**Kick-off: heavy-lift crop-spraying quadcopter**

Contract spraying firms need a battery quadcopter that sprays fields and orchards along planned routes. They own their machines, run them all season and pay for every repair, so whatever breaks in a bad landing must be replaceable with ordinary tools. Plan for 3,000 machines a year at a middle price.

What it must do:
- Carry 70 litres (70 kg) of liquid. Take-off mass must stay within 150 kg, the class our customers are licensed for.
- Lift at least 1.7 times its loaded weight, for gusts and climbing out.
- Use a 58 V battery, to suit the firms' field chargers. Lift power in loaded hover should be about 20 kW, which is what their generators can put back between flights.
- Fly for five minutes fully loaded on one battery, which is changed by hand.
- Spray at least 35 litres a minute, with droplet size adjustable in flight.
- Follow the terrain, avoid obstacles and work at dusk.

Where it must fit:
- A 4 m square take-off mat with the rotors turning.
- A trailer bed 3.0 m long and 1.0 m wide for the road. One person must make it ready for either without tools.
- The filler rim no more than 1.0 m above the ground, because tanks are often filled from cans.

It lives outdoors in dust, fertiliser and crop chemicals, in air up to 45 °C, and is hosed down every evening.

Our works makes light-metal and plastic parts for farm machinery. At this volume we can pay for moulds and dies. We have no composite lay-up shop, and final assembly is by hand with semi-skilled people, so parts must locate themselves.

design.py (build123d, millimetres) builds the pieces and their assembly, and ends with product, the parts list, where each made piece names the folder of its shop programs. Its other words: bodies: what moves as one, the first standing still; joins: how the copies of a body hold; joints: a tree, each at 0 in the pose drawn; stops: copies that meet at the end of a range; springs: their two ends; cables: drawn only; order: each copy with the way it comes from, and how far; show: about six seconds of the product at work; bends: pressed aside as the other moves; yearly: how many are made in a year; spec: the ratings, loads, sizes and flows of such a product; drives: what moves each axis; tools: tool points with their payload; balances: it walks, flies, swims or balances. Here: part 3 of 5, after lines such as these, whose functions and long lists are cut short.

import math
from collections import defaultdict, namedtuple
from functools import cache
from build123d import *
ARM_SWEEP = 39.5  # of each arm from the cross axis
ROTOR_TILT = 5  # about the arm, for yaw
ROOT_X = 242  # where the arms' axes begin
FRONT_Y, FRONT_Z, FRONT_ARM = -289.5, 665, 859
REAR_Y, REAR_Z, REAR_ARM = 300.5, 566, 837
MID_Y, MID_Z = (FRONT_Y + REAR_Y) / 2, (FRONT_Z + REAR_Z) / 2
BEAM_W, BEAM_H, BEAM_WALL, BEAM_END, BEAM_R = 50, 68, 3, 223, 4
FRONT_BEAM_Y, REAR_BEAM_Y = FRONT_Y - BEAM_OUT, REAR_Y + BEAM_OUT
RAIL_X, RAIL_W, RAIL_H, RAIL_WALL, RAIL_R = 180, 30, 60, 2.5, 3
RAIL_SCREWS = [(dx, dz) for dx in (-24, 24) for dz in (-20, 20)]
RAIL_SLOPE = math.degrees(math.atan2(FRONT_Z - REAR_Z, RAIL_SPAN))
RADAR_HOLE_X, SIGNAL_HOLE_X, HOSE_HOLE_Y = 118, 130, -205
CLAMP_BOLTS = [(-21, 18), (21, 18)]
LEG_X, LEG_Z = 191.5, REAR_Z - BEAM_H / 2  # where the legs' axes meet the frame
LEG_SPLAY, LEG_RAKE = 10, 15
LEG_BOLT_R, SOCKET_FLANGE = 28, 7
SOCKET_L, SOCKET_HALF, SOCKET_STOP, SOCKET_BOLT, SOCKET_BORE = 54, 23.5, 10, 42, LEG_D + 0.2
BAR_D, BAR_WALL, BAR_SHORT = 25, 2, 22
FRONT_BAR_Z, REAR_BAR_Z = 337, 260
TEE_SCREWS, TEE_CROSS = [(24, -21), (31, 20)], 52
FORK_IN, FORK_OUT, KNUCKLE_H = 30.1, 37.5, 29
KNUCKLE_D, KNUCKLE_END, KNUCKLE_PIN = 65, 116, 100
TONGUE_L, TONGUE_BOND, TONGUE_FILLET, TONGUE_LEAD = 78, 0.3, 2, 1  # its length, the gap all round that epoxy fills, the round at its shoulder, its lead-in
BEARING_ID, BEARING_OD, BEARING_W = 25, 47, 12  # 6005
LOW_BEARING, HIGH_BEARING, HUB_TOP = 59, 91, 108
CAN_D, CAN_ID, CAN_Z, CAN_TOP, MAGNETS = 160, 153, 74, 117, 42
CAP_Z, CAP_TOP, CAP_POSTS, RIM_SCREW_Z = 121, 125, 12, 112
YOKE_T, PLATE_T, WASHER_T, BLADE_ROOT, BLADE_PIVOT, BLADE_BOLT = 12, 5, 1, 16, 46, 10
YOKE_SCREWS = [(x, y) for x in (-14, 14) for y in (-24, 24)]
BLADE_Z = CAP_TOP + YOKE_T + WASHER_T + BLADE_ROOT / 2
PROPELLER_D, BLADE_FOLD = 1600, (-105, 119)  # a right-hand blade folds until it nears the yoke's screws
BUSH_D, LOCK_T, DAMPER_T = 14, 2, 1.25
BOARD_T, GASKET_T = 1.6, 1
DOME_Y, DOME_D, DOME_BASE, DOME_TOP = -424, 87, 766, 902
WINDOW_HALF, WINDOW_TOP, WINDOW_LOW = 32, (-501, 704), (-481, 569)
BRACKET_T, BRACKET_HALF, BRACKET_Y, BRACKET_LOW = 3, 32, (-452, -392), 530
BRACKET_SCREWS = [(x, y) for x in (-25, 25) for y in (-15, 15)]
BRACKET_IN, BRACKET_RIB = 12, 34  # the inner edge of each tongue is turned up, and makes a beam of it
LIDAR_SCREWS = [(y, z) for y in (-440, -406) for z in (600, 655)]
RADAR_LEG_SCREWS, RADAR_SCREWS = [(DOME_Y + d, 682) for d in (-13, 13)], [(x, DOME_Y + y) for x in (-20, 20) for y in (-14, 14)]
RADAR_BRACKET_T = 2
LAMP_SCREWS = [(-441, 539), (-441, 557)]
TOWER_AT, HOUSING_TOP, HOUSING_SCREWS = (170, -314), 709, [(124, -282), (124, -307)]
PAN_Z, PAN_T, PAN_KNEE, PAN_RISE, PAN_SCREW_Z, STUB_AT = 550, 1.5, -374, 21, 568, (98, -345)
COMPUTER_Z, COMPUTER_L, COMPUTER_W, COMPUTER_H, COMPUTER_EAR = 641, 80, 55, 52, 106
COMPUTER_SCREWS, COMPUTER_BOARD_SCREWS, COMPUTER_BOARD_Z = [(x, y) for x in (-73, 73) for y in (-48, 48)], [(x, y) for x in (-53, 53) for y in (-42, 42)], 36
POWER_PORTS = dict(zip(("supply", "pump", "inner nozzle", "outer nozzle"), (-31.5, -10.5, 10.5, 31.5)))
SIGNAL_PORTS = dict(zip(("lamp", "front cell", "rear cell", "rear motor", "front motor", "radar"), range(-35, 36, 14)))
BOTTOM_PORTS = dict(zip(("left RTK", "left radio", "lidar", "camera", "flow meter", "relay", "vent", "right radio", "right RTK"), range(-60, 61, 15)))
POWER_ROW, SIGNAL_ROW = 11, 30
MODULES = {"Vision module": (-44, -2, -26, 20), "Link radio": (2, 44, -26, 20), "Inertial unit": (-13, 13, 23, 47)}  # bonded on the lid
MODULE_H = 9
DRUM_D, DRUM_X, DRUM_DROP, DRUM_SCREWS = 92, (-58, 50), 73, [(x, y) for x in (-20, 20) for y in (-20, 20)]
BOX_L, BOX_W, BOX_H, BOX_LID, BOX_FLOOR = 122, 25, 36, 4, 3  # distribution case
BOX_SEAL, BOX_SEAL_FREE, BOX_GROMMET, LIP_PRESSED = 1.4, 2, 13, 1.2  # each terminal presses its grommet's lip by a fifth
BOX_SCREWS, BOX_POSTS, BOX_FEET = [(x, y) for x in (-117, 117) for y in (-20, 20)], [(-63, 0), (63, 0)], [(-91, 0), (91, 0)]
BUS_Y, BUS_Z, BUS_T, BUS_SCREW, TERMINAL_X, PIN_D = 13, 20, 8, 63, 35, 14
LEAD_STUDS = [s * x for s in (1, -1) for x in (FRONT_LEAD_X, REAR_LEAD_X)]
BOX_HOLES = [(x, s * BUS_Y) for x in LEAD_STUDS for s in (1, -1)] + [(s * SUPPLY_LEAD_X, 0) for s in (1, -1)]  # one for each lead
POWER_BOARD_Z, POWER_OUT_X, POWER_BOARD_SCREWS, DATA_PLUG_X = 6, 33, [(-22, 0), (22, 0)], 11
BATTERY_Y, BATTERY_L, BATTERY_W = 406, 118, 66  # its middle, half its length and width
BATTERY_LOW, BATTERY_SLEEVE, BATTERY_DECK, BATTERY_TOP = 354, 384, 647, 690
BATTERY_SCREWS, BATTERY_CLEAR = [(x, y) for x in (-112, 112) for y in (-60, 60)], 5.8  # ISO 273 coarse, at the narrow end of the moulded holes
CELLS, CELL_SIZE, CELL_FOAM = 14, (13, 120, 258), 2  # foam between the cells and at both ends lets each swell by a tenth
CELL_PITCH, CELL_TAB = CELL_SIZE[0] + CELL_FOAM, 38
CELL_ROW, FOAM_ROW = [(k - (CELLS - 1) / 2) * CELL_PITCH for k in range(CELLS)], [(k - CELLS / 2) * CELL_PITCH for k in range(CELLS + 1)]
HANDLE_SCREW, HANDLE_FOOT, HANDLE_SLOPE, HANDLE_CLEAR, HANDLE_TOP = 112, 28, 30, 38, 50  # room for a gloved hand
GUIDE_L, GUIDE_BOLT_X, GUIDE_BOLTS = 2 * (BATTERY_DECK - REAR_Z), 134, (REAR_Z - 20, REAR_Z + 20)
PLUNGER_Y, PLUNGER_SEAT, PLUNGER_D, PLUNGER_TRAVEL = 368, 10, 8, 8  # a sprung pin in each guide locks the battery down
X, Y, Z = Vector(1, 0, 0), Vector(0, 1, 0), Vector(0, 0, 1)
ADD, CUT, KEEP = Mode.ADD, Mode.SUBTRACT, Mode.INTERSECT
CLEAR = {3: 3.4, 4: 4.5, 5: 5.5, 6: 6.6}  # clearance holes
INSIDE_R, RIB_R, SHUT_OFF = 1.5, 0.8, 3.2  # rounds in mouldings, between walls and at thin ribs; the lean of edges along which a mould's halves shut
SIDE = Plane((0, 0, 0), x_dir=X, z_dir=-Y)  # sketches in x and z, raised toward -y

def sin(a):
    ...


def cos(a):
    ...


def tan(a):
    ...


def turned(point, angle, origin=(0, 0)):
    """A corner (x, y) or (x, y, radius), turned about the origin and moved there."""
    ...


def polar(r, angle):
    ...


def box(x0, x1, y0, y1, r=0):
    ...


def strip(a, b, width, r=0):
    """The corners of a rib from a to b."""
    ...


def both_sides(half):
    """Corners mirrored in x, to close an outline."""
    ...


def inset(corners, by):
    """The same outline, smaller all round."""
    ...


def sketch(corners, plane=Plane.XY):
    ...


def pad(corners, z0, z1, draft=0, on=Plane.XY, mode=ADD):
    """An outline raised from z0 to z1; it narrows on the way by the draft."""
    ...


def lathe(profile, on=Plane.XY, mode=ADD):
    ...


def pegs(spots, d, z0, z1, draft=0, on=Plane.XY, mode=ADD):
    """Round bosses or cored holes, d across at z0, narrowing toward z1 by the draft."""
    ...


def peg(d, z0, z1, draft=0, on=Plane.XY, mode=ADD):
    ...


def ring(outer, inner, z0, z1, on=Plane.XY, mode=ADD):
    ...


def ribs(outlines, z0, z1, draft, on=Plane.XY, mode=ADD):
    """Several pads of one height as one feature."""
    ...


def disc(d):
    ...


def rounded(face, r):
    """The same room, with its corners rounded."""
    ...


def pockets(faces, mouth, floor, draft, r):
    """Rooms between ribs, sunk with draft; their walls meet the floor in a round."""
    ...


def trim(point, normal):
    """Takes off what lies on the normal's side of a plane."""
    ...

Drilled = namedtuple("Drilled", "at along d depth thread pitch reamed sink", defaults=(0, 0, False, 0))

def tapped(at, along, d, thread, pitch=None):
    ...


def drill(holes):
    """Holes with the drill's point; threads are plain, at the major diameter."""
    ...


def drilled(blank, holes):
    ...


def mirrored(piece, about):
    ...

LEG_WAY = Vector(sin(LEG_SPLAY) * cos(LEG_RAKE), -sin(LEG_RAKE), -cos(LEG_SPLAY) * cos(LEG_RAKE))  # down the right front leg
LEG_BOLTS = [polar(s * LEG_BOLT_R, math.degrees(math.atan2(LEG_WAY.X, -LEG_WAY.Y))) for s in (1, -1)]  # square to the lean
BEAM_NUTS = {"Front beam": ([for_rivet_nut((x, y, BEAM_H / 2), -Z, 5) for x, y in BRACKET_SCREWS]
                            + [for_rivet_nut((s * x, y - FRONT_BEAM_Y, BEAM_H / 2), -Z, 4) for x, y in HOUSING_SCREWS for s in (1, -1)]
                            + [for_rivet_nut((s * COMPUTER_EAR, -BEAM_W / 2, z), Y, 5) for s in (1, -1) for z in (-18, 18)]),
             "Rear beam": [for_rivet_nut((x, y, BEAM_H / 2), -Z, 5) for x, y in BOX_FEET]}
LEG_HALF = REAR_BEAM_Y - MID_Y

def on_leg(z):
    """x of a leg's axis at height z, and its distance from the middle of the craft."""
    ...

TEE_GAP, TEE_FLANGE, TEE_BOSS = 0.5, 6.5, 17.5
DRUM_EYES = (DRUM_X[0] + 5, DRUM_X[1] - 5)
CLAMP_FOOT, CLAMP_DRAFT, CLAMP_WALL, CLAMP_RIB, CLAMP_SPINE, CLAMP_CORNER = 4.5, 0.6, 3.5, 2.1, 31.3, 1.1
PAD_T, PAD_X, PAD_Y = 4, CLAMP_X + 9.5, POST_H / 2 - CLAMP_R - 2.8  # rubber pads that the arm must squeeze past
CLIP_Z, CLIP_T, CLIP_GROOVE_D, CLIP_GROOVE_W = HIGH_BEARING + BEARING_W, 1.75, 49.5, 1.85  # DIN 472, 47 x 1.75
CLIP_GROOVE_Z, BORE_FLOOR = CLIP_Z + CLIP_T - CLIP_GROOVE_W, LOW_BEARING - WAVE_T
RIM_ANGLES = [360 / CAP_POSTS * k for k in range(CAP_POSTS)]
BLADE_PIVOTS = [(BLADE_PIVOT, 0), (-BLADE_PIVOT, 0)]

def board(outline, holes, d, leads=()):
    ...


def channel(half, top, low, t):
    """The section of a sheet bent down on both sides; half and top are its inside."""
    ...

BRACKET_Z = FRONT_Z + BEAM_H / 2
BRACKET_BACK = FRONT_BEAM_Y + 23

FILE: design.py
BRACKET_OUT = BRACKET_HALF + BRACKET_T
BRACKET_BEND, BRACKET_TONGUE, BRACKET_RELIEF = BRACKET_HALF - BRACKET_T, 35, BRACKET_Y[1] + 5
BRACKET_RIB_EDGE = [(BRACKET_Y[0], 16), (BRACKET_Y[1], BRACKET_RIB), (FRONT_BEAM_Y - 18, BRACKET_RIB), (BRACKET_BACK, 16)]  # y, and height over the beam


def bracket_holes(side):
    """Drilled after bending."""
    return ([tapped((side * BRACKET_OUT, y, z), -side * X, 3, 5) for y, z in RADAR_LEG_SCREWS]
            + [Drilled((x, FRONT_BEAM_Y + y, BRACKET_Z + BRACKET_T), -Z, CLEAR[5], BRACKET_T + 1) for x, y in BRACKET_SCREWS if x * side > 0])


def make_right_front_bracket():
    """A flanged tongue on the beam, with a cheek for lidar, lamp and camera."""
    t = BRACKET_T
    with BuildPart() as rib:
        pad([(x, BRACKET_Z + z, r) for x, z, r in ((BRACKET_BEND, 0, 0), (BRACKET_BEND, t, 0), (BRACKET_IN + t, t, t), (BRACKET_IN + t, BRACKET_RIB, 0), (BRACKET_IN, BRACKET_RIB, 0), (BRACKET_IN, 0, 2 * t))],
            -BRACKET_BACK, -BRACKET_Y[0], on=SIDE)
        pad([(y, BRACKET_Z + z) for y, z in [(BRACKET_Y[0], 0), *BRACKET_RIB_EDGE, (BRACKET_BACK, 0)]], 0, BRACKET_HALF, on=Plane.YZ, mode=KEEP)
    with BuildPart() as bracket:
        pad(channel(BRACKET_HALF, BRACKET_Z, BRACKET_LOW, BRACKET_T), -BRACKET_Y[1], -BRACKET_Y[0], on=SIDE)
        trim((BRACKET_BEND, 0, 0), -X)
        add(rib.part)
        pad(box(BRACKET_BEND, BRACKET_TONGUE, BRACKET_RELIEF, BRACKET_BACK), BRACKET_Z, BRACKET_Z + BRACKET_T)
        pegs(LAMP_SCREWS, CLEAR[4], -40, 40, on=Plane.YZ, mode=CUT)
        pegs(LIDAR_SCREWS, CLEAR[4], 0, 40, on=Plane.YZ, mode=CUT)
        drill(bracket_holes(1))
    return bracket.part


def make_left_front_bracket():
    return mirrored(make_right_front_bracket(), Plane.YZ)


RADAR_LEG_LOW, RADAR_BRACKET_HALF, RADAR_BRACKET_IN = 672, 22, 8


def make_radar_bracket():
    """Two of these carry the dome; its lead passes between them."""
    with BuildPart() as bracket:
        pad(channel(BRACKET_OUT, DOME_BASE - RADAR_BRACKET_T, RADAR_LEG_LOW, RADAR_BRACKET_T), -DOME_Y - RADAR_BRACKET_HALF, -DOME_Y + RADAR_BRACKET_HALF, on=SIDE)
        pegs(RADAR_SCREWS, CLEAR[3], DOME_BASE - 3, DOME_BASE, mode=CUT)
        trim((RADAR_BRACKET_IN, 0, 0), -X)
        pegs(RADAR_LEG_SCREWS, CLEAR[3], -40, 40, on=Plane.YZ, mode=CUT)
    return bracket.part


LIDAR_HALF = BRACKET_HALF - GASKET_T


def make_lidar():
    with BuildPart() as lidar:
        pad([(-398, 585, 3), (-398, 672, 3), (-458, 672), (-458, 690), (-480, 690), (-466, 585)], -LIDAR_HALF + 2, LIDAR_HALF, on=Plane.YZ)
        pad([WINDOW_LOW, WINDOW_TOP, (WINDOW_TOP[0] + 26, WINDOW_TOP[1]), (WINDOW_LOW[0] + 22, WINDOW_LOW[1])], -WINDOW_HALF, WINDOW_HALF, on=Plane.YZ)
        pegs(LIDAR_SCREWS, 4, LIDAR_HALF - 10, LIDAR_HALF, on=Plane.YZ, mode=CUT)
    return lidar.part


LIDAR_GASKET = box(-447, -399, 592, 663, 4)


def make_lidar_gasket():
    """One lies on each face of the bracket's cheek; x and y stand for the craft's y and z."""
    with BuildPart() as gasket:
        pad(LIDAR_GASKET, 0, GASKET_T)
        pegs(LIDAR_SCREWS, CLEAR[4], 0, GASKET_T, mode=CUT)
    return gasket.part


LAMP_Z = (LAMP_SCREWS[0][1] + LAMP_SCREWS[1][1]) / 2


def make_lamp():
    """x runs out from the cheek."""
    with BuildPart() as lamp:
        pad(box(0, 33, -21, 21, 5), 428, 454, on=SIDE)
        pad(box(5, 29, -15, 15, 3), 452, 454, on=SIDE, mode=CUT)
        pegs([(y, z - LAMP_Z) for y, z in LAMP_SCREWS], CLEAR[4], 0, 33, on=Plane.YZ, mode=CUT)
        pegs([(y, z - LAMP_Z) for y, z in LAMP_SCREWS], 7.6, 28, 33, on=Plane.YZ, mode=CUT)
    return lamp.part


def make_lamp_lens():
    with BuildPart() as lens:
        pad(box(7, 27, -11.5, 11.5, 4), 452, 453, on=SIDE)
        pegs([(17 + x, z) for x in (-5, 5) for z in (-6, 6)], 9.6, 453, 456, 35, SIDE)
    return lens.part


def make_camera():
    face = Plane((0, -432, 527), x_dir=X, z_dir=(0, -cos(30), -sin(30)))
    with BuildPart() as camera:
        pad(box(-BRACKET_HALF, BRACKET_HALF, 533, 564, 2), 416, 447, on=SIDE)
        pad(box(-22, 22, -14, 14, 3), -24, 0, on=face)
        pad(box(-14, 14, -12, 12, 2), 0, -2, on=face, mode=CUT)
        lathe([(0, -2), (10, -2), (10, 1), (8, 1), (5, 5), (0, 6)], face)
        for s in (1, -1):
            pegs(LAMP_SCREWS, 4, s * 22, s * BRACKET_HALF, on=Plane.YZ, mode=CUT)
    return camera.part


HOUSING_WALL, HOUSING_DRAFT, TOWER_STEP, TOWER_TOP = 2.5, 0.8, 735, 769
HOUSING_PLAN = [(103, -268), (103, -428, 3), (123, -430, 3), (181, -373, 4), (216, -371, 3), (237, -352, 3), (237, -268)]
HOUSING_SEAT, HOUSING_EAVE, HOUSING_NOTCH = BRACKET_Z + 3, 703.5, 635


def housing_body(wall=0):
    plan = inset([(x, -230 if y > -270 else y, *r) for x, y, *r in HOUSING_PLAN], wall)
    roof = [(x, y, max(r, 2) if r and wall else r) for x, y, r in inset(plan, 6 - wall / 4)]
    with BuildPart() as body:
        pad(plan, HOUSING_TOP - 9 - wall / 2, 540, -HOUSING_DRAFT)
        loft([sketch(plan, Plane.XY.offset(HOUSING_TOP - 9 - wall / 2)), sketch(roof, Plane.XY.offset(HOUSING_TOP - wall))], ruled=True)
        if wall:
            fillet(body.edges().group_by(Axis.Z)[-1].filter_by_position(Axis.Y, -500, -250), INSIDE_R)
        lathe([(0, 690), (31 - wall, 690), (30.2 - wall, TOWER_STEP - wall, 3.5 - wall), (25 - wall, TOWER_STEP - wall, 0 if wall else INSIDE_R), (23.5 - wall, TOWER_TOP - wall, 5 - wall), (0, TOWER_TOP - wall)], Plane((*TOWER_AT, 0)))
        if not wall:
            fillet(body.edges(Select.NEW), INSIDE_R)
    return body.part


def housing_openings():
    """Toward the computer, and toward the hinge."""
    with BuildPart() as openings:
        ribs([box(40, 113, -372, -200), box(226, 300, -351, -200)], HOUSING_EAVE, 500, -SHUT_OFF)
        pad(box(218, 300, -480, -200), HOUSING_NOTCH, 500, -SHUT_OFF)
    return openings.part


@cache
def make_right_antenna_housing():
    """A roof over the beam's end with the antenna's tower on it, and a skirt in front."""
    with BuildPart() as housing:
        add(housing_body())
        add(housing_body(HOUSING_WALL), mode=CUT)
        pegs(HOUSING_SCREWS, 13, HOUSING_TOP - 1, BRACKET_Z, 3)
        fillet(housing.edges(Select.NEW), INSIDE_R)
        pockets([Pos(spot) * disc(8.4) for spot in HOUSING_SCREWS], HOUSING_TOP, HOUSING_SEAT, 3, 0.3)
        pegs(HOUSING_SCREWS, CLEAR[4], HOUSING_SEAT + 1, BRACKET_Z, mode=CUT)
        trim((0, HOUSING_PLAN[0][1], HOUSING_TOP), (0, 1, -0.02))
        trim((0, PAN_KNEE, PAN_Z + PAN_T + 1), (0, -sin(PAN_RISE), -cos(PAN_RISE)))
        trim((0, 0, PAN_Z + PAN_T + 1), -Z)
        add(housing_openings(), mode=CUT)
    return housing.part


def make_left_antenna_housing():
    return mirrored(make_right_antenna_housing(), Plane.YZ)


def make_rtk_antenna():
    """Its flange is bonded under the tower's step."""
    with BuildPart() as antenna:
        lathe([(0, -6), (6, -6), (6, -3), (26, -3), (26, 0), (19, 0), (18, 30), (0, 30)], Plane.XY.offset(TOWER_STEP - HOUSING_WALL))
    return antenna.part


PAN_HALF, PAN_BACK, PAN_LIP, PAN_FLANGE, PAN_R = 212, FRONT_BEAM_Y - 24.25, 58, 580, 2
PAN_NOTCH, STUB_HOLE = 74, 8.4
PAN_LIP_EDGE = [(PAN_NOTCH, -14), (PAN_NOTCH, -PAN_LIP), (125, -PAN_LIP), (184, -3), (PAN_HALF, -3)]
PAN_LIP_PLANE = Plane((0, PAN_KNEE, PAN_Z), x_dir=X, z_dir=(0, sin(PAN_RISE), cos(PAN_RISE)))
PAN_LIP_CUTS = [[(s * x, y) for x, y in PAN_LIP_EDGE[2:] + [(PAN_HALF, -PAN_LIP)]] for s in (1, -1)] + [both_sides(PAN_LIP_EDGE[:2])]
PAN_STUBS = [(s * STUB_AT[0], STUB_AT[1]) for s in (1, -1)]


def make_belly_pan():
    lip, thick = Vector(-cos(PAN_RISE), sin(PAN_RISE)), Vector(sin(PAN_RISE), cos(PAN_RISE)) * PAN_T
    tip = Vector(PAN_KNEE, PAN_Z) + lip * PAN_LIP
    with BuildPart() as pan:
        pad([(PAN_BACK, PAN_FLANGE), (PAN_BACK, PAN_Z, PAN_R + PAN_T), (PAN_KNEE, PAN_Z, PAN_R + PAN_T), (tip.X, tip.Y), (tip.X + thick.X, tip.Y + thick.Y),
             (PAN_KNEE + PAN_T * tan(PAN_RISE / 2), PAN_Z + PAN_T, PAN_R), (PAN_BACK - PAN_T, PAN_Z + PAN_T, PAN_R), (PAN_BACK - PAN_T, PAN_FLANGE)], -PAN_HALF, PAN_HALF, on=Plane.YZ)
        ribs(PAN_LIP_CUTS, -1, PAN_T + 1, 0, PAN_LIP_PLANE, CUT)
        cut_faces = pan.faces().filter_by(lambda f: f.geom_type == GeomType.PLANE and f.area < 2 * PAN_HALF * PAN_T + 1)
        chamfer([e for e in cut_faces.edges() if sum(e in f.edges() for f in cut_faces) == 1], 0.25)  # brushed
        pegs([(s * LEG_X, PAN_SCREW_Z) for s in (1, -1)], CLEAR[5], -PAN_BACK, -PAN_BACK + PAN_T, on=SIDE, mode=CUT)
        pegs(PAN_STUBS, STUB_HOLE, PAN_Z, PAN_Z + PAN_T, mode=CUT)
    return pan.part


def make_radio_antenna():
    with BuildPart() as antenna:
        lathe([(0, 11), (4, 11), (4, 0), (10, 0), (10, -16, 6), (0, -16)])
        lathe([(0, 0), (7, 0), (8, 60, 2), (0, 60)], Plane((0, 0, -9), z_dir=(cos(30), 0, -sin(30))))
    return antenna.part


RELAY_X = 56


def make_relay_antenna():
    with BuildPart() as relay:
        peg(22, 29.5, 40)
        lathe([(0, 39), (23, 39), (25, 58), (26, 58), (26, 63), (0, 63)])
        peg(KNUCKLE_D + 0.1, -30, 30, on=Plane.YZ, mode=CUT)
    return relay.part


COMPUTER_OUTLINE = box(-COMPUTER_L, COMPUTER_L, -COMPUTER_W, COMPUTER_W, 8)
COMPUTER_DRAFT = 1.2
Fitting = namedtuple("Fitting", "d pitch flange plug")
FITTINGS = {"Signal socket": Fitting(12, 1, 16, 20), "Sensor socket": Fitting(8, 1, 11, 16), "Antenna socket": Fitting(6.35, 0.706, 9, 14), "Case vent": Fitting(8, 1, 11, 5)}
Port = namedtuple("Port", "piece at out")


def port(name, side=0):
    """A socket in the computer's case: its piece, where its flange sits on the drafted wall, and the way that it faces."""
    piece = "Signal socket" if name in POWER_PORTS else "Antenna socket" if name.endswith(("RTK", "radio", "relay")) else "Case vent" if name == "vent" else "Sensor socket"
    row = SIGNAL_ROW if name in SIGNAL_PORTS else POWER_ROW
    lean = (row - FITTINGS[piece].flange / 2) * tan(COMPUTER_DRAFT)
    if side:
        return Port(piece, Vector(side * (COMPUTER_L - lean), {**POWER_PORTS, **SIGNAL_PORTS}[name], row), X * side)
    return Port(piece, Vector(BOTTOM_PORTS[name], lean - COMPUTER_W, row), -Y)


PORTS = [port(name, side) for side in (1, -1) for name in (*POWER_PORTS, *SIGNAL_PORTS)] + [port(name) for name in BOTTOM_PORTS]
COMPUTER_HOLES = ([tapped((x, y, 0), Z, 4, 11) for x, y in COMPUTER_SCREWS] + [tapped((x, y, COMPUTER_BOARD_Z + BOARD_T), Z, 3, 7) for x, y in COMPUTER_BOARD_SCREWS]
                  + [tapped(p.at, -p.out, FITTINGS[p.piece].d, 6, FITTINGS[p.piece].pitch) for p in PORTS])


@cache
def computer_case_casting():
    """z runs forward from its joint face."""
    with BuildPart() as case:
        pad(COMPUTER_OUTLINE, 0, COMPUTER_H, COMPUTER_DRAFT)
        ribs([box(x - 1.4, x + 1.4, -46, 46) for x in range(-48, 49, 8)], COMPUTER_H - 1, COMPUTER_H + 7, 2)
        pad(inset(COMPUTER_OUTLINE, 3.5), 0, COMPUTER_H - 3, 1.5, mode=CUT)
        ribs([[(sx * x, sy * y, r) for x, y, r in ((67.4, 42.4, 5), (78.5, 42.4, 0), (78.5, 53.5, 6.5), (67.4, 53.5, 0))] for sx in (1, -1) for sy in (1, -1)], COMPUTER_H - 2, 0, 1.5)
        pegs(COMPUTER_SCREWS, 7.4, COMPUTER_H, 16, 1.5, mode=CUT)
        pegs(COMPUTER_SCREWS, 3, 0, 10, 1.5, mode=CUT)
        pegs(COMPUTER_BOARD_SCREWS, 8, COMPUTER_H - 2, COMPUTER_BOARD_Z + BOARD_T, 3)
    return case.part


def make_computer_case():
    return drilled(computer_case_casting(), COMPUTER_HOLES)


LID_EAR_Y = FRONT_Z - COMPUTER_Z
LID_OUTLINE = both_sides([(COMPUTER_L, -COMPUTER_W, 8), (COMPUTER_L, LID_EAR_Y - 27, 3), (COMPUTER_EAR + 9, LID_EAR_Y - 27, 6), (COMPUTER_EAR + 9, COMPUTER_W, 6)])
LID_EARS = [(s * COMPUTER_EAR, LID_EAR_Y + y) for s in (1, -1) for y in (-18, 18)]
LID_T = 4
LID_SINKS = [Drilled((x, y, 0), Z, CLEAR[4], LID_T + 1, sink=9.2) for x, y in COMPUTER_SCREWS]


def make_computer_lid():
    with BuildPart() as lid:
        pad(LID_OUTLINE, 0, LID_T)
        pegs(LID_EARS, CLEAR[5], 0, LID_T, mode=CUT)
        drill(LID_SINKS)
    return lid.part


COMPUTER_GASKET_WINDOW = both_sides([(66, -51, 2), (66, -41, 3), (76, -41, 2), (76, 41, 2), (66, 41, 3), (66, 51, 2)])


def make_computer_gasket():
    with BuildPart() as gasket:
        pad(COMPUTER_OUTLINE, 0, GASKET_T)
        pad(COMPUTER_GASKET_WINDOW, 0, GASKET_T, mode=CUT)
        pegs(COMPUTER_SCREWS, CLEAR[4], 0, GASKET_T, mode=CUT)
    return gasket.part


COMPUTER_BOARD = box(-58, 58, -47, 47, 3)


def make_computer_board():
    return board(COMPUTER_BOARD, COMPUTER_BOARD_SCREWS, 3.2)


def make_converter_pad():
    """Hangs from the finned floor, and is squeezed onto the converters on the board's back."""
    with BuildPart() as soft:
        pad(box(-26, 26, -42, 42), 0, -1.5)
    return soft.part


def make_module(name):
    with BuildPart() as module:
        pad(box(*MODULES[name], 2), 0, MODULE_H)
    return module.part


def make_socket(name):
    """A circular socket with its seal, and the lead's keyed plug in it."""
    d, _, flange, plug = FITTINGS[name]
    with BuildPart() as socket:
        lathe([(0, -6), (d / 2, -6), (d / 2, 0), (flange / 2, 0), (flange / 2, 3), (d / 2, 3), (d / 2, 5), (flange / 2 - 0.5, 5), (flange / 2 - 0.5, plug - 6), (d / 2 - 1, plug - 4), (d / 2 - 1, plug), (0, plug)])
    return socket.part


def make_case_vent():
    """Its membrane lets the barometer feel the air, and keeps the water out."""
    d, _, flange, high = FITTINGS["Case vent"]
    with BuildPart() as vent:
        lathe([(2, -6), (d / 2, -6), (d / 2, 0), (flange / 2, 0), (flange / 2, high, 1), (2, high)])
    return vent.part


DRUM_PLATE, EYE_SEAT = 5, 17.5


def drum_bracket_casting(foot):
    """z runs along the crossbar, away from the plate; the radar's axis lies below."""
    with BuildPart() as bracket:
        pad(foot, -DRUM_PLATE, 0, 1.5)
        peg(BAR_D + 9, -DRUM_PLATE, 16, 1.5)
        pad(box(-EYE_SEAT, EYE_SEAT, -5, 5, 1), -DRUM_PLATE, 12, 1)  # seats for the cross screw
        peg(BAR_D + 0.2, 16, -DRUM_PLATE, -1.2, mode=CUT)
    return bracket.part


DRUM_FLANGE = both_sides([(12, 0), (12, -34, 10), (42, -48, 20), (42, -DRUM_DROP - 42, 41)])
DRUM_ARM = both_sides([(12, 0), (9, -DRUM_DROP - 9, 8.5)])
EYE_HOLES = [Drilled((-18, 0, 5), X, CLEAR[4], 37)]
DRUM_FLANGE_HOLES = EYE_HOLES + [Drilled((x, y - DRUM_DROP, -DRUM_PLATE), Z, CLEAR[3], 7) for x, y in DRUM_SCREWS] + [Drilled((0, -DRUM_DROP, -DRUM_PLATE), Z, 14, 7)]


def make_rear_radar_bracket():
    return drilled(drum_bracket_casting(DRUM_FLANGE), DRUM_FLANGE_HOLES)


def drum_arm_casting():
    with BuildPart() as arm:
        add(drum_bracket_casting(DRUM_ARM))
        pegs([(0, -DRUM_DROP)], 8, 0, 7, 2)
    return arm.part


def make_radar_shaft_bracket():
    return drilled(drum_arm_casting(), EYE_HOLES)


def make_rear_radar():
    r, length = DRUM_D / 2, DRUM_X[1] - DRUM_X[0]
    with BuildPart() as radar:
        lathe([(0, 0), (r, 0), (r + 2.5, 3), (r + 2.5, 20), (r, 28), (r - 1, length, 4), (0, length)])
        pegs(DRUM_SCREWS, 3, 0, 9, mode=CUT)
        peg(8.1, length - 9, length, mode=CUT)
        ribs([strip(polar(r + 0.5, a), polar(r + 4, a), 5) for a in range(0, 360, 20)], 5, 10, 0, mode=CUT)
    return radar.part


# ---------------------------------------------------------------- Supply
BOX_OUTLINE, BOX_TOP, PIN_GROMMET = box(-BOX_L, BOX_L, -BOX_W, BOX_W, 5), BOX_H + BOX_SEAL + BOX_LID, 17
BUS_POSTS = [(s * BUS_SCREW, t * BUS_Y) for s in (1, -1) for t in (1, -1)]
TERMINALS = [(TERMINAL_X, BUS_Y), (-TERMINAL_X, -BUS_Y)]


def make_distribution_case():
    """Collars and two posts stand above the rim, and set how far the gasket is squeezed."""
    with BuildSketch() as room:
        add(sketch(inset(BOX_OUTLINE, 2.5)))
        with Locations(BOX_SCREWS):
            Circle(3.7, mode=CUT)
    with BuildPart() as case:
        pad(BOX_OUTLINE, BOX_H, 0, 1)
        pockets([rounded(room.face(), INSIDE_R)], BOX_H, BOX_FLOOR, 1, RIB_R)
        for spots, d, top, draft in ((BOX_POSTS, 8.4, BOX_H, 0.7), (BUS_POSTS, 8.4, BUS_Z, 1), (POWER_BOARD_SCREWS, 7, POWER_BOARD_Z, 2)):
            pegs(spots, d, 2, top, draft)
            fillet(case.edges(Select.NEW), RIB_R)
        pegs(BOX_SCREWS + BOX_POSTS, 6, BOX_H, BOX_H + BOX_SEAL, 2)
        pegs(BOX_SCREWS + BOX_POSTS, 2.9, BOX_H + BOX_SEAL, BOX_H - 12, 0.5, mode=CUT)
        pegs(BOX_SCREWS + BOX_POSTS, 5, 0, BOX_H - 14.5, 1, mode=CUT)
        pegs(BUS_POSTS, 4.4, 0, BUS_Z - 14.5, 1, mode=CUT)
        pegs(BUS_POSTS, 2.9, BUS_Z, BUS_Z - 12, 0.5, mode=CUT)
        pegs(POWER_BOARD_SCREWS, 1.8, POWER_BOARD_Z, 1, mode=CUT)
        pegs(BOX_HOLES, BOX_GROMMET + 4.4, BOX_FLOOR, BOX_FLOOR + RIB_R, mode=CUT)  # flat seats for the grommets' lips
        pegs(BOX_HOLES, BOX_GROMMET, 0, BOX_FLOOR, mode=CUT)
        pegs(BOX_FEET, CLEAR[5], 0, BOX_FLOOR, mode=CUT)
    return case.part


BOX_GASKET_WINDOW, BOX_GASKET_HOLE = both_sides([(111.5, -21, 1), (111.5, -14.5, 3), (118, -14.5, 1), (118, 14.5, 1), (111.5, 14.5, 3), (111.5, 21, 1)]), 6.2


def make_distribution_gasket():
    with BuildPart() as gasket:
        pad(BOX_OUTLINE, 0, BOX_SEAL_FREE)
        pad(BOX_GASKET_WINDOW, 0, BOX_SEAL_FREE, mode=CUT)
        pegs(BOX_SCREWS, BOX_GASKET_HOLE, 0, BOX_SEAL_FREE, mode=CUT)
    return gasket.part


def make_distribution_lid():
    with BuildPart() as lid:
        pad(BOX_OUTLINE, 0, BOX_LID, 1)
        ribs([box(s * x0, s * x1, -1.3, 1.3) for s in (1, -1) for x0, x1 in ((14, 57), (69, 114))], 0, BUS_Z - BOX_H - BOX_SEAL, 1)  # part the two poles
        pegs(BOX_SCREWS + BOX_POSTS, 3.8, 0, BOX_LID, mode=CUT)
        pegs(TERMINALS, PIN_GROMMET, BOX_LID, 0, 0.5, mode=CUT)
        peg(DATA_D + 0.2, BOX_LID, 0, 0.5, mode=CUT)
    return lid.part


BUS_L, BUS_W = 110, 16
BUS_OUTLINE, BUS_TAP_X = box(-BUS_L, BUS_L, -BUS_W / 2, BUS_W / 2), -10
BUS_HOLES = ([Drilled((x, 0, BUS_T), -Z, CLEAR[6], BUS_T + 2) for x in LEAD_STUDS] + [tapped((TERMINAL_X, 0, BUS_T), -Z, 8, BUS_T + 3)]
             + [Drilled((s * BUS_SCREW, 0, BUS_T), -Z, 3.8, BUS_T + 2) for s in (1, -1)] + [Drilled((BUS_TAP_X, 0, BUS_T), -Z, 3, BUS_T + 2)])


def make_bus_bar():
    with BuildPart() as bar:
        pad(BUS_OUTLINE, 0, BUS_T)
        drill(BUS_HOLES)
    return bar.part


STUD_L = BUS_T + 8.5


def make_stud_terminal():
    """Crimped on a motor's lead; it stands on the lead's grommet, and a nut from above draws its shoulder against the bar."""
    with BuildPart() as terminal:
        peg(6, 0, STUD_L)
        pad(hexagon(11), 0, -4)
        peg(9.6, -4, BOX_FLOOR + LIP_PRESSED - BUS_Z)
    return terminal.part


POST_L, DATA_D, DATA_L = 40, 10, 22


def make_battery_terminal():
    with BuildPart() as post:
        lathe([(0, -BUS_T), (4, -BUS_T), (4, 0), (PIN_D / 2, 0), (PIN_D / 2, POST_L - 3), (PIN_D / 2 - 2, POST_L), (0, POST_L)])
    return post.part


def make_data_plug():
    with BuildPart() as plug:
        lathe([(0, -BOX_LID - 2), (DATA_D / 2, -BOX_LID - 2), (DATA_D / 2, 0), (7.5, 0), (7.5, 2), (4, 2), (4, DATA_L - 2), (2.5, DATA_L), (0, DATA_L)])
    return plug.part


POWER_BOARD = box(-38, 38, -20, 20, 2)
POWER_TAPS = [("BAT", BUS_TAP_X, BUS_Y, 3), ("GND", -BUS_TAP_X, -BUS_Y, 3)]
POWER_OUTS = {side: [(f"SPRAY_{name}", side * POWER_OUT_X, 13, 2.5), (f"FEED_{name}", side * POWER_OUT_X, 4.5, 1.5), ("GND", side * POWER_OUT_X, -10, 2.5)] for side, name in ((1, "R"), (-1, "L"))}
POWER_LEADS = POWER_TAPS + POWER_OUTS[1] + POWER_OUTS[-1]


def make_power_board():
    return board(POWER_BOARD, POWER_BOARD_SCREWS, 3.2, POWER_LEADS)


GROOVE_Y, SLEEVE_WALL = -4, 3
SLEEVE_SIDE = [(BATTERY_L, -BATTERY_W, 6), (BATTERY_L, GROOVE_Y - 5, 0.5), (BATTERY_L - 5, GROOVE_Y - 4, 0.5), (BATTERY_L - 5, GROOVE_Y + 4, 0.5), (BATTERY_L, GROOVE_Y + 5, 0.5), (BATTERY_L, BATTERY_W, 6)]
SLEEVE_SECTION = both_sides(SLEEVE_SIDE)
STACK_HALF = FOAM_ROW[-1] + CELL_FOAM / 2
SLEEVE_ROOM = box(-STACK_HALF, STACK_HALF, SLEEVE_WALL - BATTERY_W, BATTERY_W - SLEEVE_WALL, 1)  # flat end walls bear the whole face of the stack
SLEEVE_VOIDS = [box(s * (STACK_HALF + SLEEVE_WALL), s * (BATTERY_L - SLEEVE_WALL), y0, y1, 1.5) for s in (1, -1) for y0, y1 in ((11 - BATTERY_W, GROOVE_Y - 8.5), (GROOVE_Y + 8.5, BATTERY_W - 11))]
PLUNGER_HOLES = [Drilled((s * BATTERY_L, PLUNGER_Y - BATTERY_Y, REAR_Z + 0.2), -s * X, PLUNGER_D + 1, 5) for s in (1, -1)]
SLEEVE_HOLES = [tapped((x, y, z), way, 5, 16) for x, y in BATTERY_SCREWS for z, way in ((BATTERY_SLEEVE, Z), (BATTERY_DECK, -Z))] + PLUNGER_HOLES


def make_battery_sleeve():
    """The battery's pieces share an origin on the floor under its middle."""
    with BuildPart() as sleeve:
        pad(SLEEVE_SECTION, BATTERY_SLEEVE, BATTERY_DECK)
        ribs([SLEEVE_ROOM, *SLEEVE_VOIDS], BATTERY_SLEEVE, BATTERY_DECK, 0, mode=CUT)
        drill(SLEEVE_HOLES)
    return sleeve.part


FOOT_OUTLINE = box(-BATTERY_L - 0.5, BATTERY_L + 0.5, -BATTERY_W - 2, BATTERY_W + 2, 7)
FOOT_RIBS, FOOT_RIB, FOOT_WALL, FOOT_FLOOR = range(-96, 97, 12), 1.8, 3.6, BATTERY_SLEEVE - 4

def make_battery_foot():
    """A floor under the cells, on ribs inside a closed rim."""
    end, side, corner = inset(FOOT_OUTLINE, FOOT_WALL)[2]
    half, last, r = FOOT_RIB / 2, FOOT_RIBS[-1] + FOOT_RIB / 2, INSIDE_R + 0.5
    cells = [box(a + half, b - half, -side, side, r) for a, b in zip(FOOT_RIBS, FOOT_RIBS[1:])]
    cells += [[turned(p, a) for p in ((last, -side, r), (end, -side, corner), (end, side, corner), (last, side, r))] for a in (0, 180)]
    with BuildPart() as foot:
        pad(FOOT_OUTLINE, BATTERY_SLEEVE, BATTERY_LOW, 1)
        pockets([sketch(cell).face() for cell in cells], BATTERY_LOW, FOOT_FLOOR, 0.8, INSIDE_R)
        pegs(BATTERY_SCREWS, 10.2, BATTERY_LOW - 1, FOOT_FLOOR, 0.8, mode=CUT)
        pegs(BATTERY_SCREWS, BATTERY_CLEAR, BATTERY_SLEEVE, FOOT_FLOOR - 1, -1, mode=CUT)
        for s in (1, -1):
            pad(box(s * (BATTERY_L - 5), s * (BATTERY_L + 6), GROOVE_Y - 5, GROOVE_Y + 5), BATTERY_SLEEVE, BATTERY_LOW, -1, mode=CUT)  # passes the guide's tongue
    return foot.part


HEAD_OUTLINE = both_sides([(130, -BATTERY_W - 62, 8), (148, -BATTERY_W - 2, 20), (148, BATTERY_W + 4, 14)])
DECK_T = 4
BATTERY_SOCKETS = [(x, REAR_BEAM_Y - BATTERY_Y + y) for x, y in TERMINALS]
DATA_SOCKET = (0, REAR_BEAM_Y - BATTERY_Y)
DECK_TOP = BATTERY_DECK + DECK_T
HEAD_SEAT = DECK_TOP + 4


def make_battery_deck():
    with BuildPart() as deck:
        pad(HEAD_OUTLINE, DECK_TOP, BATTERY_DECK, 1)
        pegs(BATTERY_SCREWS, BATTERY_CLEAR, BATTERY_DECK, DECK_TOP, -1, mode=CUT)
        pegs(BATTERY_SOCKETS, 18.1, DECK_TOP, BATTERY_DECK, 1, mode=CUT)
        pegs([DATA_SOCKET], 14.1, DECK_TOP, BATTERY_DECK, 1, mode=CUT)
        ribs([box(-102, 102, CELL_TAB * s - 15, CELL_TAB * s + 15, 4) for s in (1, -1)], DECK_TOP, BATTERY_DECK, 2, mode=CUT)  # for the cells' leads and taps
    return deck.part


def head_body(wall=0):
    plan = [(x, y, max(r, 8)) for x, y, r in inset(HEAD_OUTLINE, wall)]
    with BuildPart() as body:
        loft([sketch(plan, Plane.XY.offset(DECK_TOP)), sketch(inset(plan, 1), Plane.XY.offset(BATTERY_TOP - 12 - wall / 2)), sketch(inset(plan, 7 - wall / 4), Plane.XY.offset(BATTERY_TOP - wall))], ruled=True)
        if wall:
            fillet(body.edges().group_by(Axis.Z)[-1], INSIDE_R)
    return body.part


BUTTON_AT = (0, 46)
HANDLE_SCREWS = [(s * HANDLE_SCREW, 0) for s in (1, -1)]


def make_battery_head():
    with BuildPart() as head:
        add(head_body())
        add(head_body(3), mode=CUT)
        pegs(BATTERY_SCREWS, 16.4, BATTERY_TOP - 1, DECK_TOP, 1)
        fillet(head.edges(Select.NEW).filter_by(lambda e: e.bounding_box().max.Z > DECK_TOP + 1), RIB_R)
        pockets([Pos(spot) * disc(11) for spot in BATTERY_SCREWS], BATTERY_TOP, HEAD_SEAT, 1, 0.5)
        pegs(BATTERY_SCREWS, BATTERY_CLEAR, DECK_TOP, HEAD_SEAT + 1, -1, mode=CUT)
        pegs(HANDLE_SCREWS, CLEAR[5], BATTERY_TOP, BATTERY_TOP - 3, mode=CUT)
        pegs([BUTTON_AT], 16, BATTERY_TOP, BATTERY_TOP - 3, mode=CUT)
    return head.part


def handle_body(wall=0):
    with BuildPart() as body:
        pad(inset(box(-134, 134, -20, 20, 10), wall), 0, HANDLE_TOP - wall, 7)
        for s in (1, -1):
            trim((s * HANDLE_SCREW, 0, HANDLE_FOOT - wall / cos(HANDLE_SLOPE)), (s * sin(HANDLE_SLOPE), 0, cos(HANDLE_SLOPE)))
        if wall:
            fillet(body.edges().filter_by(lambda e: e.bounding_box().min.Z > 1), 2)
    return body.part


def make_battery_handle():
    """A hollow bridge on two feet."""
    with BuildPart() as webs:
        pegs(HANDLE_SCREWS, 11, HANDLE_FOOT + 4, 0, 1)
        ribs([box(x - 1.5, x + 1.5, -20, 20) for x in (-98, 98)], HANDLE_TOP - 1, 0, 0.6)
        ribs([box(x - 1.1, x + 1.1, -20, 20) for x in range(-54, 55, 12)], HANDLE_TOP - 1, HANDLE_CLEAR - 2, 1)  # the fingers bear on these
        add(handle_body(1), mode=KEEP)
    with BuildPart() as handle:
        add(handle_body() - handle_body(3))
        add(webs.part)
        fillet(handle.edges(Select.NEW).filter_by(lambda e: e.bounding_box().size.Z > 1 or e.center().Z > HANDLE_CLEAR), RIB_R)
        pegs(HANDLE_SCREWS, 4, 0, HANDLE_FOOT - 4.5, 0.5, mode=CUT)
        pad([(-92, -1), (92, -1), (70, HANDLE_CLEAR, 12), (-70, HANDLE_CLEAR, 12)], -30, 30, on=SIDE, mode=CUT)
    return handle.part


def make_cell():
    with BuildPart() as cell:
        t, w, h = CELL_SIZE
        pad(box(-t / 2, t / 2, -w / 2, w / 2, 2), 0, h)
        ribs([box(-0.5, 0.5, y - 10, y + 10) for y in (-CELL_TAB, CELL_TAB)], h, h + 4, 0)
    return cell.part


def make_cell_foam():
    with BuildPart() as foam:
        pad(box(-CELL_FOAM / 2, CELL_FOAM / 2, -CELL_SIZE[1] / 2, CELL_SIZE[1] / 2), 0, CELL_SIZE[2] - 4)
    return foam.part


def make_battery_socket():
    bore = PIN_D / 2 + 0.02
    with BuildPart() as socket:
        lathe([(bore, 1.5 - DECK_T), (bore + 1.5, -DECK_T), (8.9, -DECK_T), (8.9, 0), (10, 0), (10, 24), (0, 24), (0, 20), (bore, 20)])
    return socket.part


def make_data_socket():
    with BuildPart() as socket:
        lathe([(4.05, 1.5 - DECK_T), (5.5, -DECK_T), (6.9, -DECK_T), (6.9, 0), (8.5, 0), (8.5, 17), (0, 17), (0, 14), (4.05, 14)])
    return socket.part


MANAGER_HALF = 20


def make_management_board():
    with BuildPart() as module:
        pad(box(-80, 80, -MANAGER_HALF, MANAGER_HALF, 3), 0, 16)
    return module.part


def make_power_button():
    with BuildPart() as button:
        lathe([(0, -20), (7.8, -20), (7.8, -7), (8.4, -3.1), (7.8, -3.1), (7.8, 0), (9.5, 0), (9, 2), (6, 2), (6, 3), (0, 3)])
    return button.part


GUIDE_DEEP = BATTERY_Y + GROOVE_Y - REAR_BEAM_Y - BEAM_W / 2
PLUNGER_AT = PLUNGER_Y - REAR_BEAM_Y - BEAM_W / 2
GUIDE_SECTION = [(1, 0, 0.5), (27, 0, 0.5), (27, 4, 0.5), (5, 4, 3), (5, PLUNGER_AT - 15, 1), (PLUNGER_SEAT, PLUNGER_AT - 12, 1), (PLUNGER_SEAT, PLUNGER_AT + 12, 1), (5, PLUNGER_AT + 15, 1),
                 (5, GUIDE_DEEP + 3.6, 2), (-4.6, GUIDE_DEEP + 3.4, 1), (-4.6, GUIDE_DEEP - 3.4, 1), (1, GUIDE_DEEP - 3.6, 0.5)]
GUIDE_HOLES = [Drilled((GUIDE_BOLT_X - BATTERY_L, 4, z - REAR_Z), -Y, CLEAR[6], 6) for z in GUIDE_BOLTS] + [tapped((PLUNGER_SEAT, PLUNGER_AT, 0), -X, 16, PLUNGER_SEAT + 2, 1.5)]


def make_battery_guide():
    """Its tongue runs in the groove of the battery's sleeve; turned over, it serves the other side."""
    with BuildPart() as guide:
        pad(GUIDE_SECTION, -GUIDE_L / 2, GUIDE_L / 2)
        drill(GUIDE_HOLES)
    return guide.part


PLUNGER_THREAD, PLUNGER_BODY = PLUNGER_SEAT - 1.5, 18


def make_plunger_body():
    with BuildPart() as body:
        peg(16, -PLUNGER_THREAD, 0)
        pad(hexagon(19), 0, 6)
        peg(15, 6, PLUNGER_BODY)
        peg(PLUNGER_D + 0.1, -PLUNGER_THREAD, PLUNGER_BODY, mode=CUT)
    return body.part


def make_plunger_pin():
    """Its nose is bevelled on top, so that the battery pushes it back on the way down; pulled and turned, the knob stays out."""
    tip = -PLUNGER_THREAD - PLUNGER_TRAVEL + 0.5
    with BuildPart() as pin:
        lathe([(0, tip), (PLUNGER_D / 2, tip), (PLUNGER_D / 2, PLUNGER_BODY), (7.5, PLUNGER_BODY), (7.5, PLUNGER_BODY + 10, 2), (13, PLUNGER_BODY + 13, 1), (13, PLUNGER_BODY + 19, 3), (0, PLUNGER_BODY + 19)])
        with BuildPart(mode=CUT):
            pad([(PLUNGER_D / 2 - 7, tip), (PLUNGER_D / 2 + 1, tip), (PLUNGER_D / 2 + 1, tip + 8)], -5, 5, on=SIDE)
    return pin.part


# ---------------------------------------------------------------- Standard parts
def hexagon(flats):
    return [polar(flats / 2 / cos(30), a) for a in range(0, 360, 60)]


def screw_body(d, length, head, key, deep):
    with BuildPart() as screw:
        lathe([(0, -length), (0.4 * d, -length), (d / 2, 0.1 * d - length), *head])
        pad(hexagon(key), head[-1][1] - deep, head[-1][1], mode=CUT)
    return screw.part


def make_cap_screw(d, length):
    """ISO 4762"""
    r, key = {3: (2.75, 2.5), 4: (3.5, 3), 5: (4.25, 4), 6: (5, 5), 8: (6.5, 6), 10: (8, 8)}[d]
    return screw_body(d, length, [(d / 2, 0), (r, 0), (r, 0.9 * d), (0.9 * r, d), (0, d)], key, 0.55 * d)


def make_button_screw(d, length):
    """ISO 7380"""
    return screw_body(d, length, [(d / 2, 0), (0.95 * d, 0), (0.95 * d, 0.08 * d), (0.86 * d, 0.22 * d), (0.39 * d, 0.55 * d), (0, 0.55 * d)], 0.6 * d, 0.35 * d)


def make_sunk_screw(d, length):
    """ISO 10642"""
    return screw_body(d, length, [(d / 2, -0.62 * d), (1.12 * d, 0), (0, 0)], 0.62 * d, 0.4 * d)


def make_tapping_screw(d, length):
    with BuildPart() as screw:
        lathe([(0, -length), (0.1 * d, -length), (d / 2, 0.8 * d - length), (d / 2, 0), (0.95 * d, 0), (0.95 * d, 0.48 * d), (0.62 * d, 0.83 * d), (0, 0.83 * d)])
    return screw.part


def make_shoulder_screw():
    """12 x 75 with M10; head, shoulder and thread as in ISO 7379."""
    return screw_body(10, 2 * FORK_OUT + 16, [(5, -2 * FORK_OUT), (5.99, -2 * FORK_OUT), (5.99, 0), (9, 0), (9, 8), (8, 9), (0, 9)], 6, 5)


def make_lock_nut(d):
    """ISO 10511"""
    flats, body, top = {4: (7, 3.2, 5), 5: (8, 4.7, 6.2), 6: (10, 5.2, 7), 8: (13, 6.8, 9.2), 10: (16, 8.4, 11.4)}[d]
    with BuildPart() as nut:
        pad(hexagon(flats), 0, body)
        lathe([(0, body), (0.47 * flats, body), (0.4 * flats, top), (0, top)])
        peg(d, 0, top, mode=CUT)
    return nut.part


def make_dome_nut():
    """DIN 1587, M4"""
    with BuildPart() as nut:
        pad(hexagon(7), 0, 3.2)
        lathe([(0, 3.2), (3.3, 3.2), (3.3, 8, 3.1), (0, 8)])
        peg(4, 0, 4.8, mode=CUT)
    return nut.part


def make_dowel(d, length):
    """ISO 2338"""
    with BuildPart() as pin:
        lathe([(0, 0), (0.4 * d, 0), (d / 2, 0.1 * d), (d / 2, length - 0.1 * d), (0.4 * d, length), (0, length)])
    return pin.part


def make_washer(outer, inner, t):
    with BuildPart() as washer:
        ring(outer, inner, 0, t)
    return washer.part


def make_flanged_bush():
    with BuildPart() as bush:
        lathe([(6.3, 1), (9.2, 1), (10, 0.4), (10, 0), (7, 0), (7, -7.2), (6.55, -8), (6, -8), (6, 0.7)])
    return bush.part


def make_circlip():
    outer = CLIP_GROOVE_D / 2
    with BuildPart() as clip:
        peg(2 * outer, 0, CLIP_T)
        pegs([(0, -0.9)], 2 * outer - 7, 0, CLIP_T, mode=CUT)
        pegs([(s * 6.2, -20) for s in (1, -1)], 5.4, 0, CLIP_T)
        pegs([(s * 6.2, -20) for s in (1, -1)], 2.5, 0, CLIP_T, mode=CUT)
        pad(box(-3.4, 3.4, -outer - 1, 0), 0, CLIP_T, mode=CUT)
    return clip.part


def make_o_ring():
    with BuildPart() as seal:
        Torus(29, 1)
    return seal.part


# ---------------------------------------------------------------- Where every copy goes, and in what order
PLACES, BODIES, ORDER = defaultdict(list), defaultdict(list), []
JOINS, JOINTS, STOPS, DRIVES, SPRINGS, CABLES = [], [], [], [], [], []


def numbers(vector):
    return [round(v, 4) for v in Vector(vector)]


def facing(point, way, x_dir=None):
    """The place of a piece whose z points that way."""
    return Plane(Vector(point), z_dir=Vector(way), x_dir=x_dir).location


class Bench:
    """The steps that build one group. Places and ways are given in its frame."""

    def __init__(self, name=None, frame=Location(), body="frame", steps=None):
        self.name, self.frame, self.body, self.steps = name, frame, body, [] if steps is None else steps

    def at(self, place, body=None):
        """The same bench, with another frame."""
        return Bench(self.name, self.frame * place, body or self.body, self.steps)

    def aside(self, name, place=Location(), body=None):
        return Bench(name, self.frame * place, body or self.body)

    def point(self, local):
        return (self.frame * Pos(Vector(local))).position

    def way(self, local):
        return self.point(local) - self.frame.position

    def copy(self, piece, place=Location(), body=None):
        PLACES[piece].append(self.frame * place)
        BODIES[body or self.body].append(name := f"{piece}-{len(PLACES[piece])}")
        return name

    def step(self, names, way=Z, travel=80):
        self.steps.append({"put": names, "from": numbers(self.way(way)), "travel": travel} if self.steps else {"put": names})

    def put(self, piece, place=Location(), way=Z, travel=80, body=None):
        """One copy, or one for each of a list of places."""
        names = [self.copy(piece, p, body) for p in (place if isinstance(place, list) else [place])]
        self.step(names, way, travel)
        return names if isinstance(place, list) else names[0]

    def screw(self, piece, seats, way):
        """Screws whose heads bear at the seats, coming from that way."""
        return self.put(piece, [facing(seat, way) for seat in seats], way, float(piece.rpartition("x")[2]) + 2)

    def nut(self, piece, seats, way):
        return self.put(piece, [facing(seat, way) for seat in seats], way, 20)

    def take(self, group, way=Z, travel=150):
        ORDER.append({"group": group.name, "steps": group.steps})
        self.step(["@" + group.name], way, travel)

    def joint(self, name, kind, on, moves, at, axis, **more):
        JOINTS.append({"name": name, "type": kind, "on": on, "moves": moves, "at": numbers(self.point(at)), "axis": numbers(self.way(axis)), **more})


def join(how, first, *others):
    JOINS.extend([first, other, how] for other in others)


def level(spots, z):
    return [(x, y, z) for x, y in spots]


class Corner:
    """One of the four arms. hand is 1 where it folds anticlockwise, seen from above."""

    def __init__(self, name, side, end, blades):
        self.name, self.side, self.end, self.hand = name, side, end, -side * end
        self.origin = Vector(side * ROOT_X, *((FRONT_Y, FRONT_Z) if end < 0 else (REAR_Y, REAR_Z)))
        self.length = FRONT_ARM if end < 0 else REAR_ARM
        self.along, self.across = Vector(side * cos(ARM_SWEEP), end * sin(ARM_SWEEP)), Vector(side * sin(ARM_SWEEP), -end * cos(ARM_SWEEP))
        self.up = Z * cos(ROTOR_TILT) + self.across * sin(ROTOR_TILT)
        hub = self.origin + self.along * self.length
        self.root = facing(self.origin, Z * self.hand, X * side)
        self.hinge = facing(self.origin, Z * self.hand, self.along)
        self.mount = self.hinge * Pos(X=self.length)
        self.tip = facing(hub, self.up, self.along)
        self.blades = blades  # the propeller's angle to the arm
        self.arm, self.rotor = f"{name} arm", f"{name} rotor"


CORNERS = [Corner("front right", 1, -1, 15), Corner("front left", -1, -1, 15), Corner("rear right", 1, 1, -60), Corner("rear left", -1, 1, 45)]
craft = Bench()


def build_frame():
    for piece, y, z, turn, corners in (("Front beam", FRONT_BEAM_Y, FRONT_Z, 0, CORNERS[:2]), ("Rear beam", REAR_BEAM_Y, REAR_Z, 180, CORNERS[2:])):
        beam = craft.aside(piece.lower())
        own = beam.at(Pos(0, y, z) * Rot(Z=turn))
        tube = own.put(piece)
        for h in BEAM_NUTS[piece]:
            join("stake", own.put(f"Rivet nut M{h.d - 2}", facing(h.at, -h.along), -h.along, 15), tube)
        for c in corners:
            c.root_copy = beam.put("Hinge root", c.root, X * c.side, TONGUE_L + 10)
            join("glue", tube, c.root_copy)
        if piece == "Front beam":
            join("press", tube, *own.put("Harness grommet", [facing((s * SIGNAL_HOLE_X, -BEAM_W / 2, 0), -Y) for s in (1, -1)], -Y, 10))
            craft.take(beam)
            for side, piece in ((1, "Right rail"), (-1, "Left rail")):
                rail = craft.aside(piece.lower())
                tube = rail.put(piece, Pos(side * RAIL_X, MID_Y, MID_Z) * Rot(X=-RAIL_SLOPE))
                join("weld", tube, rail.put("Rail flange", facing((side * RAIL_X, y + BEAM_W / 2, z), Y, X), -Y, 20),
                     rail.put("Rail flange", facing((side * RAIL_X, REAR_BEAM_Y - BEAM_W / 2, REAR_Z), -Y, X), Y, 20))
                underside = rail.at(Pos(side * RAIL_X, MID_Y, MID_Z) * Rot(X=-RAIL_SLOPE))
                join("press", tube, underside.put("Hose grommet", facing((0, HOSE_HOLE_Y, -RAIL_H / 2), -Z), -Z, 10))
                craft.take(rail, Y, 30)
        else:
            craft.take(beam, Y, 60)
        end = corners[0].end
        craft.screw("Cap screw M6x60", [(s * RAIL_X + dx, y + end * BEAM_W / 2, z + dz) for s in (1, -1) for dx, dz in RAIL_SCREWS], Y * end)
    for side in (1, -1):
        clamp = craft.at(Pos(side * (RAIL_X + RAIL_W / 2), MID_Y, MID_Z) * Rot(Z=90 - 90 * side))
        clamp.put("Rail sleeve", [facing((0, y, z), X) for y, z in CLAMP_BOLTS], X, 35)
        join("glue", clamp.put("Transport clamp", SIDE.location, X, 30), *clamp.put("Jaw pad", [Rot(X=turn) * Pos(Z=PAD_Y) for turn in (0, 180)], X, 20))
        clamp.screw("Button screw M6x45", [(-RAIL_W, y, z) for y, z in CLAMP_BOLTS], -X)
        clamp.nut("Lock nut M6", [(CLAMP_FOOT - abs(y) * tan(CLAMP_DRAFT), y, z) for y, z in CLAMP_BOLTS], X)


def down_leg(side, end):
    return Vector(side * LEG_WAY.X, -end * LEG_WAY.Y, LEG_WAY.Z)


def build_landing_gear():
    posts = [Pos(s * LEG_X, FRONT_BEAM_Y, LEG_Z) * Rot(Z=90 - 90 * s) for s in (1, -1)]
    craft.put("Leg post", posts, -Z, 40)
    for side in (1, -1):
        leg = craft.aside("right leg" if side > 0 else "left leg")
        leg.put("Leg frame", Pos(side * LEG_X, MID_Y, LEG_Z) * Rot(Z=90 - 90 * side) * Rot(Y=-LEG_SPLAY))
        for end in (-1, 1):
            down = down_leg(side, end)
            socket = leg.at(facing((side * LEG_X, MID_Y + end * LEG_HALF, LEG_Z), -down, (Z - down * down.Z).normalized()))
            socket.put("Leg socket", way=Z, travel=SOCKET_L)
            seat = SOCKET_HALF - (10 + SOCKET_BOLT - 4.3) * tan(1)
            socket.screw("Cap screw M5x55", [(-seat, 0, -SOCKET_BOLT)], -X)
            socket.nut("Lock nut M5", [(seat, 0, -SOCKET_BOLT)], X)
        craft.take(leg, -Z, 40)
    for c in CORNERS:
        spots = [(c.side * (LEG_X + x), MID_Y + c.end * (LEG_HALF - y)) for x, y in LEG_BOLTS]
        craft.screw("Cap screw M6x140" if c.end < 0 else "Cap screw M6x85", level(spots, c.origin.Z + BEAM_H / 2), Z)
        (craft.screw if c.end < 0 else craft.nut)("Cap screw M6x20" if c.end < 0 else "Lock nut M6", level(spots, LEG_Z - SOCKET_FLANGE), -Z)
    for end, z, piece in ((-1, FRONT_BAR_Z, "Front crossbar"), (1, REAR_BAR_Z, "Rear crossbar")):
        x, y = on_leg(z)
        bar = craft.aside(piece.lower(), Pos(0, MID_Y + end * y, z))
        bar.put(piece)
        if end > 0:
            hang_rear_radar(bar)
        craft.take(bar, Y * end, 100)
        for side in (1, -1):
            tee = craft.at(facing((side * x, MID_Y + end * y, z), (X * side).cross(down_leg(side, end)), -X * side))
            tee.put("Tee back", way=-Z, travel=40)
            tee.put("Tee front", way=Z, travel=40)
            tee.screw("Cap screw M4x14", level(TEE_SCREWS, TEE_FLANGE), Z)
            tee.screw("Cap screw M4x35", [(TEE_CROSS, 0, TEE_BOSS)], Z)


def hang_rear_radar(bar):
    drum = bar.aside("rear radar", facing((DRUM_X[0], 0, 0), X, Y))
    drum.put("Rear radar bracket")
    drum.put("Rear radar", Pos(0, -DRUM_DROP), -Y, 120)
    drum.screw("Cap screw M3x12", [(x, y - DRUM_DROP, -DRUM_PLATE) for x, y in DRUM_SCREWS], -Z)
    bar.take(drum, -X, 300)
    bar.put("Radar shaft bracket", facing((DRUM_X[1], 0, 0), -X, -Y), X, 200)
    eye = EYE_SEAT - 6.5 * tan(1)
    bar.screw("Cap screw M4x40", [(x, -eye, 0) for x in DRUM_EYES], -Y)
    bar.nut("Lock nut M4", [(x, eye, 0) for x in DRUM_EYES], Y)


def build_motor(c, tip):
    motor = tip.aside(f"{c.name} motor")
    base = motor.put("Motor base")
    stator = motor.put("Stator")
    join("glue", base, stator)
    motor.put("Wave washer", Pos(Z=BORE_FLOOR), Z, 60)
    for z in (LOW_BEARING, HIGH_BEARING):
        rings = [motor.copy("Bearing outer ring", Pos(Z=z)), motor.copy("Bearing inner ring", Pos(Z=z), c.rotor)]
        motor.step(rings, Z, 60)
        join("press", base, rings[0])
        if z == LOW_BEARING:
            motor.put("Outer spacer", Pos(Z=z + BEARING_W), Z, 50)
            motor.put("Inner spacer", Pos(Z=z + BEARING_W), Z, 50, c.rotor)
    motor.put("Circlip", Pos(Z=CLIP_Z), Z, 15)
    bell = motor.aside(f"{c.name} bell", Rot(Z=c.blades), c.rotor)
    cap = bell.put("Bell cap")
    join("press", cap, bell.put("Motor shaft"))
    magnets = bell.put("Magnet ring", way=-Z, travel=70)
    for a in RIM_ANGLES:
        bell.screw("Sunk screw M3x8", [(*polar(CAN_D / 2, a), RIM_SCREW_Z)], Vector(polar(1, a)))
    motor.take(bell, Z, 70)
    turning = motor.at(Location(), c.rotor)
    turning.put("Shaft retainer", Pos(Z=LOW_BEARING - 3), -Z, 20)
    turning.screw("Cap screw M8x20", [(0, 0, LOW_BEARING - 3)], -Z)
    tip.take(motor, Z, 40)
    tip.joint(c.rotor, "hinge", c.arm, c.rotor, (0, 0, CAP_TOP), Z)
    DRIVES.append({"joint": c.rotor, "by": [stator, magnets], "rated": 34, "peak": 55, "speed": 2450 * 6})


def build_propeller(c):
    propeller = craft.aside(f"{c.name} propeller", c.tip * Rot(Z=c.blades), c.rotor)
    propeller.put("Blade yoke", Pos(Z=CAP_TOP))
    top = BLADE_Z + BLADE_ROOT / 2 + WASHER_T
    for k, turn in ((1, 0), (2, 180)):
        pivot, name = propeller.at(Rot(Z=turn) * Pos(BLADE_PIVOT, 0)), f"{c.name} blade {k}"
        for piece in ("Blade bush", "Friction washer"):
            pivot.put(piece, Pos(Z=CAP_TOP + YOKE_T), Z, 20)
        hand, moulded = "Right" if c.hand > 0 else "Left", pivot.aside(f"{name} as moulded", Pos(Z=BLADE_Z), name)
        core, blade = moulded.put(f"{hand} blade core"), moulded.put(f"{hand} hand blade")
        join("overmould", blade, core)
        pivot.take(moulded, Z, 50)
        washer = pivot.put("Blade damper", Pos(Z=top - WASHER_T), Z, 10)
        pivot.joint(name, "hinge", c.rotor, name, (0, 0, BLADE_Z), Z, range=sorted(c.hand * end for end in BLADE_FOLD), holds_by=[washer, blade])
    propeller.put("Blade plate", Pos(Z=top), Z, 20)
    propeller.put("Lock washer", [Pos(spot) for spot in level(BLADE_PIVOTS, top + PLATE_T)], Z, 10)
    propeller.screw("Cap screw M10x35", level(BLADE_PIVOTS, top + PLATE_T + LOCK_T), Z)
    craft.take(propeller, c.up, 60)
    craft.at(propeller.frame, c.rotor).screw("Cap screw M6x25", level(YOKE_SCREWS, CAP_TOP + YOKE_T), Z)
